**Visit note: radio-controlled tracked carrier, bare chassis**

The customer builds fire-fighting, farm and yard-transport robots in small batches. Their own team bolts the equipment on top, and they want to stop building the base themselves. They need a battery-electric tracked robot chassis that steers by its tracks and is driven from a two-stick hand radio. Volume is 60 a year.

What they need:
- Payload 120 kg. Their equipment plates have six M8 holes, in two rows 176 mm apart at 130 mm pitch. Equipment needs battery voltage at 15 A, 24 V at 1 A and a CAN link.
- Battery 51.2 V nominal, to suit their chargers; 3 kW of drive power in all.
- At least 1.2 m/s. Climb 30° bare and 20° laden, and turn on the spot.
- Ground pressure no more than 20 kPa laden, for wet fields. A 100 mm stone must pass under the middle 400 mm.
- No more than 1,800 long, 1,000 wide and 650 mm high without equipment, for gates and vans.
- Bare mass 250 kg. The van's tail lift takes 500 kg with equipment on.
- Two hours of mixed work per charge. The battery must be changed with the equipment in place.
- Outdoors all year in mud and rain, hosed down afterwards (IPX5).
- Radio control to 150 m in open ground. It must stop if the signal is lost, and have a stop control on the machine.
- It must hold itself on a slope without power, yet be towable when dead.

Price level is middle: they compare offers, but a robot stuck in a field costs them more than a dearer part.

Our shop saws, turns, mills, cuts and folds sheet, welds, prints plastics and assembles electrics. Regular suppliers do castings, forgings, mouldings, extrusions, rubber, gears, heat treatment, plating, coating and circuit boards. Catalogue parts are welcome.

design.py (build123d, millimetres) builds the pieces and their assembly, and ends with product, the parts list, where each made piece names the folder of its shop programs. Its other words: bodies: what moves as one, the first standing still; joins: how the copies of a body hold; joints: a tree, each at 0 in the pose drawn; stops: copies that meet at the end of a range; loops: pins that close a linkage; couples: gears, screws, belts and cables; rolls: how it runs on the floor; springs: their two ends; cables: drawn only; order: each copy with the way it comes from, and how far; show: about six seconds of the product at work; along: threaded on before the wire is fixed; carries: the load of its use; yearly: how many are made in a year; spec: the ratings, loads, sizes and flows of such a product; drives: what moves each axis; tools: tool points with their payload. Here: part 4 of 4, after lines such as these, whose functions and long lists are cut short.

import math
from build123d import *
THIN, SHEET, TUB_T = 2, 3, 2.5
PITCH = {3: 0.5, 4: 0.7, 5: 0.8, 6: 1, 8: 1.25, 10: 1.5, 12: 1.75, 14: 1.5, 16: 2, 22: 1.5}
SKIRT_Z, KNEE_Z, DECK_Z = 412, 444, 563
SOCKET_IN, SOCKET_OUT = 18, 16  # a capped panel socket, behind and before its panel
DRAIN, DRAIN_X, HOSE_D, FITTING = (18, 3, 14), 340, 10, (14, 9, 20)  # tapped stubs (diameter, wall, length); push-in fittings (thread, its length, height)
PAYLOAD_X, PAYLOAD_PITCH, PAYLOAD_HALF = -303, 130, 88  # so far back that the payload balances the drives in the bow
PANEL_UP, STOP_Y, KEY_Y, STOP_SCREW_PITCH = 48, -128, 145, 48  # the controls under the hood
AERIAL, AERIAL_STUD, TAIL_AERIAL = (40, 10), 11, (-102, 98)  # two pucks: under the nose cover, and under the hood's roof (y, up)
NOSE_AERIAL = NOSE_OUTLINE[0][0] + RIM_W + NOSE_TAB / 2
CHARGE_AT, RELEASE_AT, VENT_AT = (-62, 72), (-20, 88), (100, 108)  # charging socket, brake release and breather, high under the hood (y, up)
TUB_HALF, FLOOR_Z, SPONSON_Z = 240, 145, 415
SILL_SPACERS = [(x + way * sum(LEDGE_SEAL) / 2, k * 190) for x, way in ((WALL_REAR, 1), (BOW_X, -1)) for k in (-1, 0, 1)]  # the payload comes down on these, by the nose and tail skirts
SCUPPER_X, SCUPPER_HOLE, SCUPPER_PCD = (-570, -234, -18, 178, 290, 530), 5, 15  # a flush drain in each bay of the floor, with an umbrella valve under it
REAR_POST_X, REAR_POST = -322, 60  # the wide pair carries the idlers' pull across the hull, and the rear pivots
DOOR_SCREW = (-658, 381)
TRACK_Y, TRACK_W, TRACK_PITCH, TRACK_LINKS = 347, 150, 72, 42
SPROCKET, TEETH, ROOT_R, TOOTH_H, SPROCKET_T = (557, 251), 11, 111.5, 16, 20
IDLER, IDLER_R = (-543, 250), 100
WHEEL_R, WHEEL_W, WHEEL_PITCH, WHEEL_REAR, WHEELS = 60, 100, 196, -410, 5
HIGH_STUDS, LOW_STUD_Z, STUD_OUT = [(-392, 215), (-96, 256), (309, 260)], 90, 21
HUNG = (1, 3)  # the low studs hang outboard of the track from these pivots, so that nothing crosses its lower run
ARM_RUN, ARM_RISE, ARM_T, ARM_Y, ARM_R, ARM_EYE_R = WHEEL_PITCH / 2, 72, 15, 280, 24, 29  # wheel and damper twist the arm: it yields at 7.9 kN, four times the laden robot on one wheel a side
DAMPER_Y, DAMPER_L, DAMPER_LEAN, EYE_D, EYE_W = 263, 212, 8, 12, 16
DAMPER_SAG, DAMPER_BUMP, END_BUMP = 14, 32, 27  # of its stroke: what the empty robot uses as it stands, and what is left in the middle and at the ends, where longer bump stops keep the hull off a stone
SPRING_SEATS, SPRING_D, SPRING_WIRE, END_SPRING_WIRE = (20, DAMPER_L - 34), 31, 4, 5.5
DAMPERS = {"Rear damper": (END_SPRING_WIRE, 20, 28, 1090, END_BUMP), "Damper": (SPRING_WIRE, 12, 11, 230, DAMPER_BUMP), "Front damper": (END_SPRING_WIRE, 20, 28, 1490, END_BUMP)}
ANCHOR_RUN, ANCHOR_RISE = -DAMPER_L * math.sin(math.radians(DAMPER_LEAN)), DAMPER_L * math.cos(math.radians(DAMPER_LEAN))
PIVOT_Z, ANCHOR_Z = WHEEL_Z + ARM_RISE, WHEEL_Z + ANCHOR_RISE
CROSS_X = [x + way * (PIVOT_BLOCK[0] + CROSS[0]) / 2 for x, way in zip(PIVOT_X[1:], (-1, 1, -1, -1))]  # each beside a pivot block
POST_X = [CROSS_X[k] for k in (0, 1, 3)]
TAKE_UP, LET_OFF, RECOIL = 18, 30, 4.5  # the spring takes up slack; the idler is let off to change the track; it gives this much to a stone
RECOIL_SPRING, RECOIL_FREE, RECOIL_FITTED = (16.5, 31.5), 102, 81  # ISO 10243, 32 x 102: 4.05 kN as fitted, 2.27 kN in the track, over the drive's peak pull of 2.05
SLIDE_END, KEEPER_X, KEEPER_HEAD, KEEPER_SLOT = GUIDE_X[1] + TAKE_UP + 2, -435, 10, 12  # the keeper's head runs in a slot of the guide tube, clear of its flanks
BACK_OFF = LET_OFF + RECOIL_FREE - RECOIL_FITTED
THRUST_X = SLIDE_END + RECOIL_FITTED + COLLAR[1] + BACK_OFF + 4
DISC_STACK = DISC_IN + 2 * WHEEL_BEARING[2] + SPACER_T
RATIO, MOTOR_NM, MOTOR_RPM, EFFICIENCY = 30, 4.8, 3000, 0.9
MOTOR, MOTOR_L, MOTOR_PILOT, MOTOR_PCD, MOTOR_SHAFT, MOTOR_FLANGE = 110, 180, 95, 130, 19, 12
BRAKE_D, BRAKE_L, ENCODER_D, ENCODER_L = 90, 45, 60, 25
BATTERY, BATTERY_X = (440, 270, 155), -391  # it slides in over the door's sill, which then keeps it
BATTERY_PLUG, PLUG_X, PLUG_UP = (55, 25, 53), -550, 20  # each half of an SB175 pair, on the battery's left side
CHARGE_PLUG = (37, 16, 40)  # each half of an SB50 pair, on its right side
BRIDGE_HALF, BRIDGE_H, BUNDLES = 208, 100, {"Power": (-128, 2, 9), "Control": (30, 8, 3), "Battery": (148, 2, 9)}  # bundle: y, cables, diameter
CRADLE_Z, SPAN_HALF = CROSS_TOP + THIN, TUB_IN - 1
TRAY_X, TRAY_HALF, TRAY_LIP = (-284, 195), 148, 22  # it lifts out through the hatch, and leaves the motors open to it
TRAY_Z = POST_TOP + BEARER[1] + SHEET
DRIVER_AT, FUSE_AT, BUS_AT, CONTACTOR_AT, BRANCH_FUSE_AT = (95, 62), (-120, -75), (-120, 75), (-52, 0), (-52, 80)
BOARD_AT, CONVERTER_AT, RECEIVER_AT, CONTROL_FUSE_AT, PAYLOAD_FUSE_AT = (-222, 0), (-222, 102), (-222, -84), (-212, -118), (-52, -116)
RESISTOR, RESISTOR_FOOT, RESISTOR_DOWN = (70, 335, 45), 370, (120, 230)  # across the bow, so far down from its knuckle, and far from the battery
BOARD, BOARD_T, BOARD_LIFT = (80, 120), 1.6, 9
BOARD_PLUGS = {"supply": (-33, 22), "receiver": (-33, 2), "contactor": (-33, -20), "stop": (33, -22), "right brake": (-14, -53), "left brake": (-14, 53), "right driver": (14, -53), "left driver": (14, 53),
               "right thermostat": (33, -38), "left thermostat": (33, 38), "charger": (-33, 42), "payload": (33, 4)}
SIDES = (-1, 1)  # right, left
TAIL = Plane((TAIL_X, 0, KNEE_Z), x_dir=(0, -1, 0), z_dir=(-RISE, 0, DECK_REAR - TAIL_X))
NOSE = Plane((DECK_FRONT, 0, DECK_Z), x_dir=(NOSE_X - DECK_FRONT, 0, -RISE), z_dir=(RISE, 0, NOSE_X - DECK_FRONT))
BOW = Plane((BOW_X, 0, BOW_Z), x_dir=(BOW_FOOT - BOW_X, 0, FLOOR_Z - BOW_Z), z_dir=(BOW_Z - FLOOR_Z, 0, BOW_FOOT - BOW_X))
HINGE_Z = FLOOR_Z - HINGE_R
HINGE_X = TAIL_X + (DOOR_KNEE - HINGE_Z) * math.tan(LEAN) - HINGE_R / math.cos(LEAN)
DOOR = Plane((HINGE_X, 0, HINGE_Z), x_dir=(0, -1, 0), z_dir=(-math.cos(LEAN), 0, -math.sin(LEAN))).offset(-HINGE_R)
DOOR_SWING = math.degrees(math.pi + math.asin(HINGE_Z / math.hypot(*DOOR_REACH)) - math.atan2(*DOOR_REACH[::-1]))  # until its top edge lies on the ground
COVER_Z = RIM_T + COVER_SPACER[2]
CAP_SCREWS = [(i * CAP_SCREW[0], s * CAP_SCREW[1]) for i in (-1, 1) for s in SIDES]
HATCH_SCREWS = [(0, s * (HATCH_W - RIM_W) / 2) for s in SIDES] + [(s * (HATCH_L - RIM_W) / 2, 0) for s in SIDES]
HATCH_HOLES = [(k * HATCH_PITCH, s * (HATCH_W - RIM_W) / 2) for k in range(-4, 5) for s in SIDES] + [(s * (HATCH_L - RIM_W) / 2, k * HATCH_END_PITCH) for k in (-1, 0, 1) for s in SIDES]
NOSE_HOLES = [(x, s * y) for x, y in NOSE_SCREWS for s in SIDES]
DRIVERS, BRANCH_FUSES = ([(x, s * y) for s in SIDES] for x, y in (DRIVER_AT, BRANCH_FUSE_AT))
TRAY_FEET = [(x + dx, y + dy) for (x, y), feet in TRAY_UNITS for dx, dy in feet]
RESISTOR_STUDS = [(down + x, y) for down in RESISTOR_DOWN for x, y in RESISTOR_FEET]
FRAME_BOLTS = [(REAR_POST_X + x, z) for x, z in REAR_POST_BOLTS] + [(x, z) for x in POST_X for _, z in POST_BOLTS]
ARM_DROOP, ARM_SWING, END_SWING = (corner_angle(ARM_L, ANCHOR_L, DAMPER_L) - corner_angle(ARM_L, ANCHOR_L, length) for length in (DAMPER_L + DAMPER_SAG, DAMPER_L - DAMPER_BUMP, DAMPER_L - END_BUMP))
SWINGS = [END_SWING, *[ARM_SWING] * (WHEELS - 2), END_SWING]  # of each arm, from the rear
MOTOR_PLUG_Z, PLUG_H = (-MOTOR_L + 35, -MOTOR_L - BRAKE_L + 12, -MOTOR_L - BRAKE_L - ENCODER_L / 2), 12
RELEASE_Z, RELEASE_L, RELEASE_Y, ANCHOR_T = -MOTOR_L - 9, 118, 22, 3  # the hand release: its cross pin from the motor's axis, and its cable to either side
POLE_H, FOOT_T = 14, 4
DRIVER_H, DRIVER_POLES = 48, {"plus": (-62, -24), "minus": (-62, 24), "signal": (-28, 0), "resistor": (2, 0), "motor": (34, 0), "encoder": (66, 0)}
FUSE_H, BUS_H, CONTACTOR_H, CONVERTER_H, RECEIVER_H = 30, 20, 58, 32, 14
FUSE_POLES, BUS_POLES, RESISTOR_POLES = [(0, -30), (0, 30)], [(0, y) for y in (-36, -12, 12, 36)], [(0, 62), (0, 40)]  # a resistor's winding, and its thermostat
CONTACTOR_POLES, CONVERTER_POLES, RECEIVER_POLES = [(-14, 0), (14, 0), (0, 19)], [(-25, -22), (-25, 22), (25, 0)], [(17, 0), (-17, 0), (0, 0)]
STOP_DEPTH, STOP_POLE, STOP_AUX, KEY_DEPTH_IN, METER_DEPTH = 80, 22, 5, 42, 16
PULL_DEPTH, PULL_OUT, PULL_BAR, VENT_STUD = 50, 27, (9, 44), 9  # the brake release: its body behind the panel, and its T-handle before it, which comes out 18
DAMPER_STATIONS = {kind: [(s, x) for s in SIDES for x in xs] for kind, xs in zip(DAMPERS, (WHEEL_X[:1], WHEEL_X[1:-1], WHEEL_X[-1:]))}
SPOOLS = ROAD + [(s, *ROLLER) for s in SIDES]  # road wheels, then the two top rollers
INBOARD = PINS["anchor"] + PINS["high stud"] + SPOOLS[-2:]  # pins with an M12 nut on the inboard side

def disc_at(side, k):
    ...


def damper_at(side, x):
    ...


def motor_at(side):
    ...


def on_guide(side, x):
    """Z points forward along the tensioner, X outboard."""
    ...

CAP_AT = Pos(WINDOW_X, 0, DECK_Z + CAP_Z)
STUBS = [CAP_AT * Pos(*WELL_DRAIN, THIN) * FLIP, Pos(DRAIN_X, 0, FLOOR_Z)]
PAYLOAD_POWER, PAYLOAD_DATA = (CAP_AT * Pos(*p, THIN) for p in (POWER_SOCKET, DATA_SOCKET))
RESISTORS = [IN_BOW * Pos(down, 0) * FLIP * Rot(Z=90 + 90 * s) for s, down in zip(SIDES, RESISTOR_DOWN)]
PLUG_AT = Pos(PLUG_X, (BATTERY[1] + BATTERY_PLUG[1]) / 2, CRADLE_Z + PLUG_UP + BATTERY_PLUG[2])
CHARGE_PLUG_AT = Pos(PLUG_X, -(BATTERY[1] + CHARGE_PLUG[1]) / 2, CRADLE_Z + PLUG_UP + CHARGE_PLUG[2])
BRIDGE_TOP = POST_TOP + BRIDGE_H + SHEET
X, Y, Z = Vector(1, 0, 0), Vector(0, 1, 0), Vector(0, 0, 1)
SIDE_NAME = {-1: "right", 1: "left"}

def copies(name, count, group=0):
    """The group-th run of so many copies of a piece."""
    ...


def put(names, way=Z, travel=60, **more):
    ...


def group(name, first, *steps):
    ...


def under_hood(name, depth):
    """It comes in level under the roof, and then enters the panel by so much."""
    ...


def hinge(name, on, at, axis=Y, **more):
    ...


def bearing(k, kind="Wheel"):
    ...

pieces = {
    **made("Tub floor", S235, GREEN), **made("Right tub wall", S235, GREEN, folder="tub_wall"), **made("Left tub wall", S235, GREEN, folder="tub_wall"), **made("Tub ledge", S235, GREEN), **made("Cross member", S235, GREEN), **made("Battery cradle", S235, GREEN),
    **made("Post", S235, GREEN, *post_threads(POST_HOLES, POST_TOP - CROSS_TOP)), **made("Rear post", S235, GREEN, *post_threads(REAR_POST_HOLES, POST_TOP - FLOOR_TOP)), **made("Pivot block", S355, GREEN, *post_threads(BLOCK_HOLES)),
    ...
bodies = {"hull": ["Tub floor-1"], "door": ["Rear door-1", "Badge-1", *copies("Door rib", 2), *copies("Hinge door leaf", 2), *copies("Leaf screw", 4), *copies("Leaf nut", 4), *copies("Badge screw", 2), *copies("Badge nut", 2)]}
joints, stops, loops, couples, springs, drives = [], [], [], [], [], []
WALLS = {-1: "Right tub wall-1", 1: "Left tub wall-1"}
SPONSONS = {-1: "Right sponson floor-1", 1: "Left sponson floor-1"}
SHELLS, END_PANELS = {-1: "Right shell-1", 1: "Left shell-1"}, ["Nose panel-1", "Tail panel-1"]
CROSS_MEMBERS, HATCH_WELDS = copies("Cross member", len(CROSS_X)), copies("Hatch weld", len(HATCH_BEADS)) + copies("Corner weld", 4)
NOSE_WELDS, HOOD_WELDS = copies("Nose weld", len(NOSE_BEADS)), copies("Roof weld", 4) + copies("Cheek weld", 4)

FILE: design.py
# The tub, its jamb and its ledge are seam-welded, and so are the shell's floors and sills; the hatch and nose frames are stitch-welded outside and seam-welded inside.
# One gasket runs all round between ledge and shell. The hull breathes by its vent, and drains by its valves.
joins = [[*SHELLS.values(), "weld"], ["Hood-1", "Tail panel-1", "weld"], ["Nose frame-1", "Nose panel-1", "weld"],
         *[[c, "Hatch frame-1", "weld"] for c in HATCH_WELDS], *[[c, "Nose frame-1", "weld"] for c in NOSE_WELDS], *[[c, "Tail panel-1", "weld"] for c in HOOD_WELDS],
         *[[c, "Tub floor-1", "weld"] for c in (*CROSS_MEMBERS, "Rear cross member-1", "Door jamb-1", "Drain stub-2", *copies("Gearbox saddle", 2))],
         *[["Battery cradle-1", c, "weld"] for c in ("Door jamb-1", "Rear cross member-1", CROSS_MEMBERS[0], "Battery hoop-1")],
         *[[c, "Hatch cover-1", "weld"] for c in (*copies("Payload nut", 6), *copies("Hatch lip", 2))], [*copies("Hatch lip", 2), "weld"],
         *[["Window cap-1", c, "weld"] for c in ("Window collar-1", "Drain stub-1")], *[[f"{name} cable tie-1", "Cable bridge-1", "tie"] for name in BUNDLES],
         *[[c, "Battery cradle-1", "glue"] for c in copies("Battery pad", 2)], *[[c, "Battery strap-1", "glue"] for c in copies("Battery pad", 2, 1)], ["Door gasket-1", "Door jamb-1", "glue"],
         *[["Tub ledge-1", c, "weld"] for c in ("Tub floor-1", "Door jamb-1", *WALLS.values())], *[[*pair, "weld"] for pair in zip(copies("Shell sill", 2), END_PANELS)],
         *[[c, "Tub ledge-1", "glue"] for c in ("Shell gasket-1", *copies("Sill spacer", len(SILL_SPACERS)))], ["Window gasket-1", "Hatch cover-1", "glue"], *[[c, "Tub floor-1", "snap"] for c in copies("Drain valve", len(SCUPPER_X))],
         *[[c, "Rear door-1", "weld"] for c in copies("Door rib", 2)], *[[c, "Window cap-1", "press"] for c in copies("Cap nut", len(CAP_SCREWS))],
         ["Transmitter-1", "Hatch cover-1", "rests"], ["Battery meter-1", "Tail panel-1", "snap"],
         *[[c, "Battery cradle-1", "press"] for c in copies("Strap nut", 2)], *[[c, "Tub floor-1", "press"] for c in copies("Resistor stud", len(RESISTOR_STUDS))],
         *[[c, "Rear door-1", "press"] for c in copies("Leaf nut", 4) + copies("Badge nut", 2)],
         *[[c, "Electronics tray-1", "press"] for c in copies("Tray nut", len(TRAY_FEET)) + copies("Board standoff", 4)]]
weld_tub = [{"put": ["Tub floor-1"]}, put(copies("Resistor stud", len(RESISTOR_STUDS)), BOW.z_dir), put([*CROSS_MEMBERS, "Rear cross member-1", "Drain stub-2", *copies("Gearbox saddle", 2)])]
fit_frames, fit_drives, weld_shell, fit_gear, fit_plates = [], [], [], [], []

for i, s in enumerate(SIDES):
    n, side, away, track_name = i + 1, SIDE_NAME[s], Y * s, f"Track-{i + 1}"
    one = lambda *names: [f"{name}-{n}" for name in names]
    drive, motor, tension, screw, lock, door_screw = (f"{side} {name}" for name in ("sprocket", "motor", "idler slide", "tension screw", "lock nut", "door screw"))
    shaft_bearings = (2 * i + 1, 2 * i + 2)

    # Hull
    posts, blocks, plates = copies("Post", len(POST_X), i), copies("Pivot block", WHEELS - 1, i), copies("Guide plate", 2, i)
    joins += [[WALLS[s], "Tub floor-1", "weld"], *[[c, WALLS[s], "weld"] for c in (*one("Rear post"), *posts, *blocks, *CROSS_MEMBERS, "Door jamb-1")],
              *[[c, CROSS_MEMBERS[CROSS_X.index(x)], "weld"] for c, x in zip(posts, POST_X)], *[[*pair, "weld"] for pair in zip(blocks, CROSS_MEMBERS)],
              [f"Rear post-{n}", "Rear cross member-1", "weld"], *[[c, "Tub floor-1", "weld"] for c in one("Rear post") + blocks], [f"Door shim-{n}", WALLS[s], "glue"],
              *[[SPONSONS[s], c, "weld"] for c in (SHELLS[s], *END_PANELS, *copies("Shell sill", 2))], *[[c, SHELLS[s], "weld"] for c in ("Hatch frame-1", *END_PANELS)],
              [f"Door nut-{n}", WALLS[s], "press"], *[[c, SPONSONS[s], "press"] for c in copies("Shell nut", 7, i)],
              [*one("Outrigger", "Track frame"), "weld"], *[[c, f"Spring tube-{n}", "weld"] for c in (*one("Outrigger", "Thrust plate"), plates[1])], *[[c, f"Guide tube-{n}", "weld"] for c in plates],
              *[[*pair, "weld"] for pair in zip(copies("Hanger stud", 2, i), copies("Stud hanger", 2, i))]]
    weld_tub += [group(f"{side} wall", WALLS[s], put(one("Door nut"), -away)), put(f"@{side} wall", away), put(one("Rear post") + blocks, Z, 280), put(posts, Z, 260)]
    weld_shell += [group(f"{side} sponson", SPONSONS[s], put(copies("Shell nut", 7, i))), put(f"@{side} sponson", -Z)]
    pins = [k + 1 for k, p in enumerate(INBOARD) if p[0] == s]
    fit_frames += [group(f"{side} guide", one("Guide tube"), put(plates[0], -X), put(plates[1], X), put(one("Spring tube"), X), put(one("Thrust plate"), X)),
                   group(f"{side} frame", one("Track frame"), put(one("Outrigger"), away), put(f"@{side} guide", away)), put(f"@{side} frame", away),
                   put(copies("Frame washer", len(FRAME_BOLTS), i), away, 20), put(copies("Frame bolt", len(FRAME_BOLTS), i), away, 40),
                   put([*copies("Pivot pin", WHEELS, i), *copies("Damper pin", WHEELS, i), *copies("Standoff", len(HIGH_STUDS), i), *one("Roller axle")], away),
                   put([f"Pin washer-{k}" for k in pins], -away, 40), put([f"Pin nut-{k}" for k in pins], -away, 40)]
    bodies[door_screw] = one("Door screw")
    joints.append({**hinge(door_screw, "hull", (DOOR_SCREW[0], s * TUB_HALF, DOOR_SCREW[1]), away), "type": "screw", "pitch": PITCH[6], "range": [0, 12 * 360], "comes_out": True})

    # Drive
    bodies[drive] = [*one("Drive shaft", "Sprocket hub", "Sprocket", "End washer", "End bolt", "Gearbox output", "Key", "Hub key"), *copies("Sprocket screw", 6, i), *copies("Drive bearing inner", 2, i)]
    bodies[motor] = one("Motor rotor", "Gearbox input")
    joints += [hinge(drive, "hull", (SPROCKET[0], s * TRACK_Y, SPROCKET[1])), hinge(motor, "hull", motor_at(s).position, X)]
    couples.append({"follows": motor, "drive": drive, "ratio": s * RATIO, "between": one("Gearbox input", "Gearbox output"), "unit": True})
    drives.append({"joint": drive, "by": one("Motor stator", "Motor rotor"), "rated": round(MOTOR_NM * RATIO * EFFICIENCY - 0.5), "peak": round(2 * MOTOR_NM * RATIO * EFFICIENCY - 1), "speed": MOTOR_RPM * 6 / RATIO, "brake": True})
    joins += [*[[c, f"Drive shaft-{n}", "press"] for c in copies("Drive bearing inner", 2, i)], [*one("Shaft seal", "Bearing housing"), "press"]]
    # The gearbox turns freely to meet the key, as the motor and its brake come last; its own two screws are tightened once the housing's pilot has centred it.
    fit_drives += [put(one("Gearbox case", "Gearbox input", "Gearbox output"), Z, 260), put(copies("Gearbox screw", 2, i), away),
                   group(f"{side} shaft", one("Drive shaft"), put(bearing(shaft_bearings[0], "Drive"), -away, 150), put(one("Bearing sleeve"), away, 150), put(bearing(shaft_bearings[1], "Drive"), away, 100), put(one("Key", "Hub key"), X)),
                   group(f"{side} housing", one("Bearing housing"), put(f"@{side} shaft", -away, 170), put(one("Circlip"), -away, 140), put(one("Shaft seal"), away, 80)),
                   put(f"@{side} housing", away, 150), put(copies("Housing screw", 6, i), away),
                   {"put": one("Motor stator", "Motor rotor", "Motor brake", "Motor encoder"), "path": [list(-X * 40), list(Z * 260)]}, {"put": copies("Motor screw", 4, i), "path": [list(-X * 260), list(Z * 260)]}]

    # Suspension: five trailing arms, each with its wheel and damper, and a top roller
    for k in [*range(WHEELS * i + 1, WHEELS * n + 1), 2 * WHEELS + n]:
        _, x, z = SPOOLS[k - 1]
        its = lambda *names: [f"{name}-{k}" for name in names]
        is_roller, at = k > 2 * WHEELS, Vector(x, s * TRACK_Y, z)
        arm_name, damper, rod = (f"{side} {name} {k - WHEELS * i}" for name in ("arm", "damper", "damper rod"))
        wheel_name = f"{side} top roller" if is_roller else f"{side} wheel {k - WHEELS * i}"
        bodies[wheel_name] = [*its("Road wheel"), *copies("Wheel bearing outer", 2, k - 1)]
        joins += [[c, f"Road wheel-{k}", "press"] for c in bodies[wheel_name][1:]]
        couples.append({"follows": wheel_name, "drive": drive, "between": [f"Road wheel-{k}", f"Sprocket-{n}"], "belt": track_name})  # the teeth pull the track, and the wheels roll on it
        fit_gear.append(group(wheel_name, its("Road wheel"), put(bearing(2 * k - 1), -away), put(its("Spacer tube"), away, 100), put(bearing(2 * k), away)))
        mount = [put(f"@{wheel_name}", away, 140), put(its("Axle washer"), away), put(its("Axle nut"), away)]
        if is_roller:
            joints.append(hinge(wheel_name, "hull", at))
            fit_gear += mount
            continue
        top, j = damper_at(s, x), k - WHEELS * i - 1
        kind, stations = next(entry for entry in DAMPER_STATIONS.items() if (s, x) in entry[1])
        cylinder, piston, coil_spring = (f"{kind} {name}-{stations.index((s, x)) + 1}" for name in ("body", "rod", "spring"))
        bodies[arm_name] = [*its("Swing arm", "Arm boss", "Grease nipple", "Road axle", "Spacer ring", "Spacer tube", "Axle washer", "Axle nut", "Lower clip"), *copies("Pivot bush", 2, k - 1), *copies("Wheel bearing inner", 2, k - 1)]
        bodies[damper], bodies[rod] = [cylinder], [piston]
        joins += [[*its("Arm boss", "Swing arm"), "weld"], *[[c, f"Arm boss-{k}", "press"] for c in copies("Pivot bush", 2, k - 1)]]
        joints += [hinge(arm_name, "hull", (x + ARM_RUN, s * ARM_Y, PIVOT_Z), range=[ARM_DROOP, SWINGS[j]], holds_by="load"), hinge(wheel_name, arm_name, at), hinge(damper, "hull", top.position),
                   {**hinge(rod, damper, top.position, (ANCHOR_RUN / DAMPER_L, 0, ANCHOR_RISE / DAMPER_L), range=[-DAMPER_SAG, DAMPERS[kind][-1]]), "type": "slide"}]
        loops.append({"between": [rod, arm_name], "at": [x, s * DAMPER_Y, z], "axis": list(Y)})
        stops += [{"joint": arm_name, "at": end, "between": [piston, cylinder]} for end in (ARM_DROOP, SWINGS[j])]
        springs.append({"copy": coil_spring, **{end: [body, list((top * Pos(0, 0, -seat)).position)] for end, body, seat in zip(("from", "to"), (damper, rod), SPRING_SEATS)}})
        round_tensioner = {0: [-X * 90], 1: [X * 70, away * 180]}.get(j, [away * 180])
        fit_gear += [group(arm_name, its("Swing arm"), put(its("Arm boss"), -away), put(f"Pivot bush-{2 * k - 1}", -away), put(f"Pivot bush-{2 * k}", away), put(its("Grease nipple"), X, 20),
                           put(its("Road axle"), -away, 150), put(its("Spacer ring"), away, 140), *mount),
                     {"put": [cylinder, piston, coil_spring], "path": [list(move) for move in (away * 24, *round_tensioner)]}, put(its("Upper clip"), -X, 25),
                     put(f"@{arm_name}", away, 220), put(its("Lower clip"), -X, 25), put(its("Pivot washer"), away, 130)]
    fit_gear.append(put(copies("Pivot bolt", WHEELS - len(HUNG), i) + copies("Low standoff", len(HUNG), i), away, 130))

    # Idler and tensioner. The screw presses a die spring against the slide; it is set until its nose stands the recoil short of the slide, and follows the slide as the track wears.
    idler_end, turns, thrust = 2 * WHEELS + 2 + n, 360 / PITCH[16], on_guide(s, THRUST_X).position
    bodies[screw], bodies[lock] = one("Tension screw"), one("Tension lock nut")
    bodies[tension] = [*one("Idler slide", "Idler axle", "Keeper screw"), *copies("Idler spacer", 4, i), *copies("Wheel bearing inner", 4, WHEELS + 1 + i), f"Axle washer-{idler_end}", f"Axle nut-{idler_end}"]
    locked = {"type": "screw", "pitch": PITCH[16], "holds_by": one("Tension lock nut", "Thrust plate")}
    joints += [{**hinge(screw, "hull", thrust, X, range=[-RECOIL * turns, BACK_OFF * turns], after={lock: TAKE_UP * turns}), **locked}, {**hinge(lock, screw, thrust, X, range=[0, TAKE_UP * turns]), **locked},
               {**hinge(tension, "hull", (IDLER[0], s * TRACK_Y, IDLER[1]), X, range=[-TAKE_UP, RECOIL]), "type": "slide"}]
    stops += [{"joint": tension, "at": RECOIL, "between": one("Idler slide", "Tension screw")}, {"joint": tension, "at": -TAKE_UP, "between": one("Keeper screw", "Guide tube")}]
    springs.append({"copy": f"Recoil spring-{n}", "from": [tension, list(on_guide(s, SLIDE_END).position)], "to": [screw, list(on_guide(s, SLIDE_END + RECOIL_FITTED).position)]})
    halves = []
    for j, (half, way) in enumerate((("inner", -away), ("outer", away))):
        k, name = 2 * i + j + 1, f"{side} {half} idler"
        first = 2 * (len(SPOOLS) + k) - 1
        bodies[name] = [f"Idler disc-{k}", f"Wheel bearing outer-{first}", f"Wheel bearing outer-{first + 1}"]
        joins += [[c, f"Idler disc-{k}", "press"] for c in bodies[name][1:]]
        joints.append(hinge(name, tension, (disc_at(s, 2 * j - 1) * Pos(0, 0, DISC_STACK)).position))
        couples.append({"follows": name, "drive": drive, "between": [f"Idler disc-{k}", f"Sprocket-{n}"], "belt": track_name})
        fit_gear.append(group(name, f"Idler disc-{k}", put(bearing(first), -way), put(f"Idler spacer-{2 * k}", way), put(bearing(first + 1), way)))
        halves.append((f"@{name}", f"Idler spacer-{2 * k - 1}"))
    fit_gear += [put(one("Tension screw"), -X, 330), put(one("Tension lock nut"), X), put(one("Recoil spring"), -X, 200),
                 group(tension, one("Idler axle"), *[put(c, away, 140) for c in (*halves[0], f"Idler slide-{n}", *halves[1][::-1], f"Axle washer-{idler_end}", f"Axle nut-{idler_end}")]),
                 put(f"@{tension}", -X, 200), put(one("Keeper screw"), away),
                 group(drive, one("Sprocket hub"), put(one("Sprocket"), away), put(copies("Sprocket screw", 6, i), away)), put(f"@{drive}", away, 150),
                 put(one("End washer"), away), put(one("End bolt"), away), {"put": [track_name], "in_place": "wound"}]  # the endless track is levered on from the side with the idler let off
    for hanger_copy, stud_copy in zip(copies("Stud hanger", 2, i), copies("Hanger stud", 2, i)):
        fit_plates += [group(hanger_copy.lower(), hanger_copy, put(stud_copy, away)), put(f"@{hanger_copy.lower()}", away)]
    fit_plates += [put(copies("Hanger screw", 2, i), away), put(one("Side plate"), away), put(copies("Plate washer", 5, i), away), put(copies("Plate nut", 5, i), away)]

joints.append(hinge("door", "hull", (HINGE_X, 0, HINGE_Z), -Y, range=[0, DOOR_SWING], after={f"{side} door screw": 12 * 360 for side in SIDE_NAME.values()}, holds_by=["Hinge fixed leaf-1", "Hinge door leaf-1"]))
SILL_TILT = 1.3  # the battery slides in over the sill, nose down, and drops behind it
order = [
    *weld_tub, put("Door jamb-1", -X, 100), group("cradle", "Battery cradle-1", put(copies("Strap nut", 2), -Z), put("Battery hoop-1")), {"put": ["@cradle"], "path": [list(Z * 60), list(X * 80), list(Z * 200)]},
    put("Tub ledge-1"), put(copies("Drain valve", len(SCUPPER_X)), -Z, 20), put("Hose fitting-2"), *fit_frames, *fit_drives,
    {"put": copies("Brake resistor", 2), "path": [list(-BOW.z_dir * 15), list(Z * 260)]}, put(copies("Resistor nut", len(RESISTOR_STUDS)), -BOW.z_dir), put(copies("Battery pad", 2), -X, 20),
    put(["Battery-1", "Battery plug-1", "Charge plug-1"], Vector(-1, 0, math.tan(math.radians(SILL_TILT))).normalized(), 520, turn={"at": [BATTERY_X + BATTERY[0] / 2, 0, CRADLE_Z], "axis": list(Y), "angle": SILL_TILT}),
    group("strap", "Battery strap-1", put(copies("Battery pad", 2, 1), -Z)), put("@strap", Z, 260), put(copies("Strap screw", 2)),
    put("Cable bridge-1", Z, 100), put(copies("Bridge screw", 2)), put(copies("Tray bearer", 2), Z, 100), put(copies("Bearer screw", 4)),
    put("Door gasket-1", DOOR.z_dir), put("Door shim-1", -Y, 20), put("Door shim-2", Y, 20),
    group("door", "Rear door-1", put(copies("Door rib", 2), -DOOR.z_dir), put(copies("Leaf nut", 4) + copies("Badge nut", 2), -DOOR.z_dir, 20), put("Badge-1", DOOR.z_dir), put(copies("Badge screw", 2), DOOR.z_dir, 20)), put("@door", DOOR.z_dir),
    *[put([f"Hinge fixed leaf-{n}", f"Hinge door leaf-{n}"], (DOOR.z_dir - Z).normalized()) for n in (1, 2)],
    put(copies("Hinge screw", 4), -Z, 20), put(copies("Leaf screw", 4), DOOR.z_dir, 20), put(copies("Hinge nut", 4), Z, 300),
    put("Door screw-1", -Y, 20), put("Door screw-2", Y, 20),
    group("shell", SHELLS[-1], put(SHELLS[1], Y), put("Nose panel-1", X), put("Tail panel-1", -X), *weld_shell, put(copies("Shell sill", 2), -Z), put("Hatch frame-1"), put(HATCH_WELDS), put("Nose frame-1", NOSE.z_dir), put(NOSE_WELDS, NOSE.z_dir),
          put("Hood-1", -X), put(HOOD_WELDS, TAIL.z_dir, 20), put("Aerial-2", NOSE.z_dir, 30), put("Aerial nut-2", -NOSE.z_dir, 30),
          under_hood("Aerial-1", AERIAL_STUD), put("Aerial nut-1", -TAIL.z_dir, 30), under_hood("Hull vent-1", VENT_STUD), put("Vent nut-1", -TAIL.z_dir, 30),
          put("Release control-1", -TAIL.z_dir, 30), under_hood("Release nut-1", PULL_OUT - 6), under_hood("Release handle-1", 9), under_hood("Charging socket-1", SOCKET_IN), put("Socket nut-1", -TAIL.z_dir, 30),
          put("Stop switch-1", -TAIL.z_dir, 40), put(copies("Stop switch screw", 2), TAIL.z_dir, 15), {"put": ["Stop knob-1"], "path": [list(TAIL.z_dir * 11), [-90, 0, 0]]},
          put(["Key switch-1", "Battery meter-1"], TAIL.z_dir, 45), put("Key switch nut-1", -TAIL.z_dir, 45)),
    put("Shell gasket-1"), put(copies("Shell spacer", 14) + copies("Sill spacer", len(SILL_SPACERS))), put("@shell", Z, 180), put(copies("Shell washer", 14), -Z, 20), put(copies("Shell screw", 14), -Z, 20),
    group("electronics", "Electronics tray-1", put(copies("Tray nut", len(TRAY_FEET)) + copies("Board standoff", 4), -Z),
          put([*copies("Motor driver", 2), *copies("Branch fuse", 2), "Main fuse-1", "Control fuse-1", "Payload fuse-1", "Minus bar-1", "Contactor-1", "Converter-1", "Receiver-1", "Controller board-1"]), put(copies("Foot screw", len(TRAY_FEET)) + copies("Board screw", 4))),
    put("@electronics", Z, 230), put(copies("Tray screw", 4)), *[{"put": [f"{name} cable tie-1"], "in_place": "tied"} for name in BUNDLES],
    *fit_gear, *fit_plates,
    group("well", "Window cap-1", put("Window collar-1"), put("Drain stub-1", -Z), put([*copies("Cap nut", len(CAP_SCREWS)), "Hose fitting-1"], -Z), put(["Payload power socket-1", "Payload data socket-1"]), put(["Socket nut-2", "Data socket nut-1"], -Z)),
    put("@well", Z, 90, turn={"at": list(CAP_AT.position), "axis": list(Z), "angle": 90}), put(copies("Cap screw", len(CAP_SCREWS))),
    group("hatch", "Hatch cover-1", put(copies("Payload nut", 6), -Z), *[put(c, -Z) for c in copies("Hatch lip", 2)], put("Window gasket-1", -Z)),
    put("Hatch gasket-1"), put(copies("Hatch spacer", len(HATCH_HOLES))), put("@hatch", Z, 70), put(copies("Hatch screw", len(HATCH_SCREWS))),
    put("Nose gasket-1", NOSE.z_dir), put(copies("Nose spacer", len(NOSE_HOLES)), NOSE.z_dir), put("Nose cover-1", NOSE.z_dir), put(copies("Nose screw", len(NOSE_HOLES)), NOSE.z_dir),
    put(["Transmitter-1", *copies("Transmitter stick", 2), *copies("Transmitter knob", 2)]),
]


def lead(d, colour, *corners, bend=3.5):
    """A cable along straight runs, with a bend of so many diameters' radius at each corner."""
    p = [Vector(c) for c in corners]
    ways = [(b - a).normalized() for a, b in zip(p, p[1:])]
    through = [(p[0], ways[0])]
    for corner, a, b in zip(p[1:], ways, ways[1:]):
        back = bend * d * math.tan(math.radians(a.get_angle(b)) / 2)
        through += [(corner - a * back, a), (corner + b * back, b)]
    return {"d": d, "finish": f"{colour} plastic", "through": [["hull", list(at), list(way)] for at, way in through + [(p[-1], ways[-1])]]}


def pole(at, offset, high):
    return Vector(at[0] + offset[0], at[1] + offset[1], TRAY_Z + high + POLE_H)


def over(point, z):
    return Vector(point.X, point.Y, z)


def arch(d, colour, a, b, z, *by):
    return lead(d, colour, a, over(a, z), *[(x, y, z) for x, y in by], over(b, z), b)


def bridged(colour, a, z, bundle, k, *last):
    """From a terminal on the tray, as the k-th lead of its bundle on the bridge, and on by its last corners."""
    middle, count, d = BUNDLES[bundle]
    tied, run = Vector(REAR_POST_X, middle + (k - (count - 1) / 2) * d, BRIDGE_TOP + d / 2), X * (REAR_POST / 2 + 2 * d)
    return lead(d, colour, a, over(a, z), over(tied + run + X * 7 * d, z), tied + run, tied - run, *last)


def behind_panel(y, depth, d=3, up=PANEL_UP):
    end = TAIL.from_local_coords((-y, up, -depth))
    return end - TAIL.z_dir * 4 * d, end


def into_plug(s):
    end = (PLUG_AT * Pos(s * BATTERY_PLUG[0] / 4, 0, BATTERY_PLUG[2])).position
    return over(end, BRIDGE_TOP + 21 - 15 * s), end


# Rails
#   51.2 V, 85 A rated, 145 A peak: battery plug, 150 A fuse, stop switch, contactor (25 mm2); by a 60 A fuse to each driver (10 mm2), and by a 20 A fuse to the payload's power socket (2.5 mm2); minus by the bus bar.
#   51.2 V, 3 A: from the main fuse, on the battery's side of the stop switch, by the 7.5 A fuse and the key switch to converter and battery meter (1.5 mm2); minus by the bus bar.
#   58.4 V, 15 A: the charging socket to the battery's fused charging plug (2.5 mm2). The charger's plug bridges the other two poles, and the board then doesn't arm.
#   24 V, 2.4 A: converter to the controller board; by its 3 A fuse and the stop switch's auxiliary contact to the contactor's coil (0.3 A) and both brakes (0.5 A each),
#                which the board's three MOSFETs switch; by its 2 A fuse to the payload's data socket.
#   5 V, 0.2 A: the board's regulator, for its processor, its CAN port and, by a five-core lead, the receiver, which has a coaxial lead to each aerial.
# Each motor has three 6 mm2 phases in one cable from its driver (40 A rated, 80 A peak; the driver draws 65 A at most); its encoder and Hall tracks go to that driver, its brake and release switch to the board.
# Above 60 V, as when a full battery refuses charge downhill, each driver switches in its brake resistor (1090 W). Each thermostat goes to the board, which slows to a quarter speed while one is open.
# The board sends each driver speed, direction and enable, and reads back speed and ready; if either isn't ready, it closes both brakes.
# By the data socket's CAN bus a payload reads odometry and state and, with the transmitter's arming switch in its third position, commands the tracks.
# The stop switch breaks the power rail, and its auxiliary contact the feed of coil and brakes, whatever the motors generate. The board senses this, and stays off until the transmitter arms it again.
# The T-handle under the hood pulls both brakes open for towing. Their two switches lie in series with the contactor's coil, so the drives can't be armed until both levers are back.
fuse_out, fuse_in = (pole(FUSE_AT, p, FUSE_H) for p in FUSE_POLES)
bus = [pole(BUS_AT, p, BUS_H) for p in BUS_POLES]
contactor_in, contactor_out, coil = (pole(CONTACTOR_AT, p, CONTACTOR_H) for p in CONTACTOR_POLES)
control_out, control_in = (pole(CONTROL_FUSE_AT, p, FUSE_H) for p in CONTACTOR_POLES[:2])
payload_in, payload_out = (pole(PAYLOAD_FUSE_AT, p, FUSE_H) for p in CONTACTOR_POLES[:2])
converter_minus, converter_plus, converter_out = (pole(CONVERTER_AT, p, CONVERTER_H) for p in CONVERTER_POLES)
radio_out, tail_coax, nose_coax = (pole(RECEIVER_AT, p, RECEIVER_H) for p in RECEIVER_POLES)
plug = {name: pole(BOARD_AT, p, BOARD_LIFT + BOARD_T + 1 - POLE_H) for name, p in BOARD_PLUGS.items()}
nose_aerial = NOSE.from_local_coords((NOSE_AERIAL, 0, -AERIAL_STUD))
drain_top, drain_foot = ((place * Pos(0, 0, DRAIN[2] + 3)).position for place in STUBS)
payload_plus, payload_minus, payload_data = ((place * Pos(0, y, -SOCKET_IN)).position for place, y in ((PAYLOAD_POWER, -4), (PAYLOAD_POWER, 4), (PAYLOAD_DATA, 0)))
charge_plug, charge_socket = (CHARGE_PLUG_AT * Pos(0, 0, CHARGE_PLUG[2])).position, behind_panel(CHARGE_AT[0] - 3, SOCKET_IN, 20, CHARGE_AT[1])
cables = [bridged("red", fuse_in, 484, "Battery", 0, *into_plug(1)), bridged("black", bus[3], 456, "Battery", 1, *into_plug(-1)),
          bridged("red", fuse_out, 456, "Power", 0, *behind_panel(STOP_Y - STOP_POLE, STOP_DEPTH + POLE_H, 9)), bridged("red", contactor_in, 512, "Power", 1, *behind_panel(STOP_Y + STOP_POLE, STOP_DEPTH + POLE_H, 9)),
          *[bridged("orange", plug["stop"] + Y * s * 4, 440, "Control", k, *behind_panel(STOP_Y + s * STOP_AUX, STOP_DEPTH + POLE_H)) for k, s in enumerate(SIDES)],
          bridged("black", tail_coax, 464, "Control", 2, *behind_panel(TAIL_AERIAL[0], AERIAL_STUD, up=TAIL_AERIAL[1])),
          bridged("grey", plug["charger"], 450, "Control", 3, *behind_panel(CHARGE_AT[0] + 5, SOCKET_IN, up=CHARGE_AT[1])),
          bridged("black", converter_minus, 426, "Control", 4, *behind_panel(-12, METER_DEPTH)), bridged("red", converter_plus, 434, "Control", 5, *behind_panel(12, METER_DEPTH)),
          bridged("red", control_out, 472, "Control", 6, *behind_panel(KEY_Y - 5, KEY_DEPTH_IN)), bridged("red", converter_plus, 442, "Control", 7, *behind_panel(KEY_Y + 5, KEY_DEPTH_IN)),
          arch(5, "red", fuse_out, control_in, 430), arch(3, "black", bus[2], converter_minus, 422),
          arch(5, "grey", converter_out, plug["supply"], 430), arch(4, "grey", coil, plug["contactor"], 455), arch(4, "grey", radio_out, plug["receiver"], 405),
          lead(8, "black", charge_plug, over(charge_plug, 360), over(charge_socket[0], 360), *charge_socket),
          arch(4, "red", contactor_out, payload_in, 450), arch(4, "red", payload_out, payload_plus, 484, (0, -16)), arch(4, "black", bus[2], payload_minus, 484), arch(5, "violet", plug["payload"], payload_data, 474, (-66, -18)),
          lead(3, "black", nose_coax, over(nose_coax, 412), (-150, -25, 412), (-20, -35, 412), (0, -10, 416), (TRAY_X[1] + 20, -10, 416), nose_aerial - NOSE.z_dir * 40, nose_aerial),
          arch(HOSE_D, "black", drain_top, drain_foot, 452)]  # the well's drain hose, in its two push-in fittings
for i, s in enumerate(SIDES):
    socket = {name: pole(DRIVERS[i], p, DRIVER_H) for name, p in DRIVER_POLES.items()}
    power, brake_lead, encoder_lead = ((motor_at(s) * Pos(across / 2 + PLUG_H, 0, z)).position for across, z in zip((MOTOR, BRAKE_D, ENCODER_D), MOTOR_PLUG_Z))
    branch_in, branch_out = (pole(BRANCH_FUSES[i], p, FUSE_H) for p in CONTACTOR_POLES[:2])
    dump, thermostat = ((RESISTORS[i] * Pos(*p, RESISTOR[2] + POLE_H)).position for p in RESISTOR_POLES)
    brake_plug, hot_plug = plug[f"{SIDE_NAME[s]} brake"], plug[f"{SIDE_NAME[s]} thermostat"]
    lever = (motor_at(s) * Pos(RELEASE_L, -s * RELEASE_Y, RELEASE_Z - 4.5)).position
    cables += [arch(7, "red", contactor_out, branch_in, 462), arch(7, "red", branch_out, socket["plus"], 450), arch(7, "black", bus[i], socket["minus"], 497 - 25 * i),
               arch(5, "grey", plug[f"{SIDE_NAME[s]} driver"], socket["signal"], 502), lead(7, "white", dump, dump - BOW.z_dir * 60, (480, s * 40, 462), (150, s * 40, 462), over(socket["resistor"], 462), socket["resistor"]),
               arch(12, "orange", power, socket["motor"], 490), arch(6, "grey", encoder_lead, socket["encoder"], 448),
               lead(5, "grey", brake_lead, over(brake_lead, 395), (TRAY_X[1], s * (TRAY_HALF - 9), 395), (brake_plug.X + 80, s * (TRAY_HALF - 9), 418), over(brake_plug, 418), brake_plug),
               lead(3, "white", thermostat, thermostat - BOW.z_dir * 40, (TRAY_X[1] + 30, s * 22, 414), (0, s * 18, 414), (-20, s * 44, 408), (-85, s * 40, 408), (-120, s * 26, 408), over(hot_plug, 408), hot_plug),
               lead(5, "black", lever, Vector(REAR_POST_X + 60, lever.Y, lever.Z), (REAR_POST_X - 100, RELEASE_AT[0] + s * 30, lever.Z), *behind_panel(RELEASE_AT[0] + s * 4, PULL_DEPTH, 25, RELEASE_AT[1]), bend=14)]  # Bowden cable

lift = lambda k: {f"{side} arm {j}": SWINGS[j - 1] * 0.9 * (j == WHEELS - k) for side in SIDE_NAME.values() for j in range(1, WHEELS + 1)}
show = [{"move": {"roll": 500}, "seconds": 1.2}, *[{"move": {"roll": 500 + WHEEL_PITCH * (k + 1), **lift(k)}, "seconds": 0.4, "steady": True} for k in range(WHEELS + 1)], {"move": {"roll": 0}, "seconds": 2.4}]

PAYLOAD = 120
product = {
    "name": "Tracked robot chassis",
    "yearly": 60,
    "pieces": pieces, "bodies": bodies, "joins": joins, "joints": joints, "stops": stops, "loops": loops, "couples": couples, "springs": springs, "drives": drives, "cables": cables, "order": order,
    "rolls": {"along": [1, 0, 0], "wheels": [["right sprocket", "Sprocket-1"], ["left sprocket", "Sprocket-2"]]},
    "tools": [{"on": "Hatch cover-1", "at": [PAYLOAD_X + PAYLOAD_PITCH, 0, DECK_Z + COVER_Z + SHEET], "payload_kg": PAYLOAD}],
    "carries": [{"on": ["Hatch cover-1"], "newtons": PAYLOAD * 10}],
    "show": show,
    "spec": {"grams": 250000, "size": [1610, 900, None], "volts": 51.2, "watts": 3000},
}
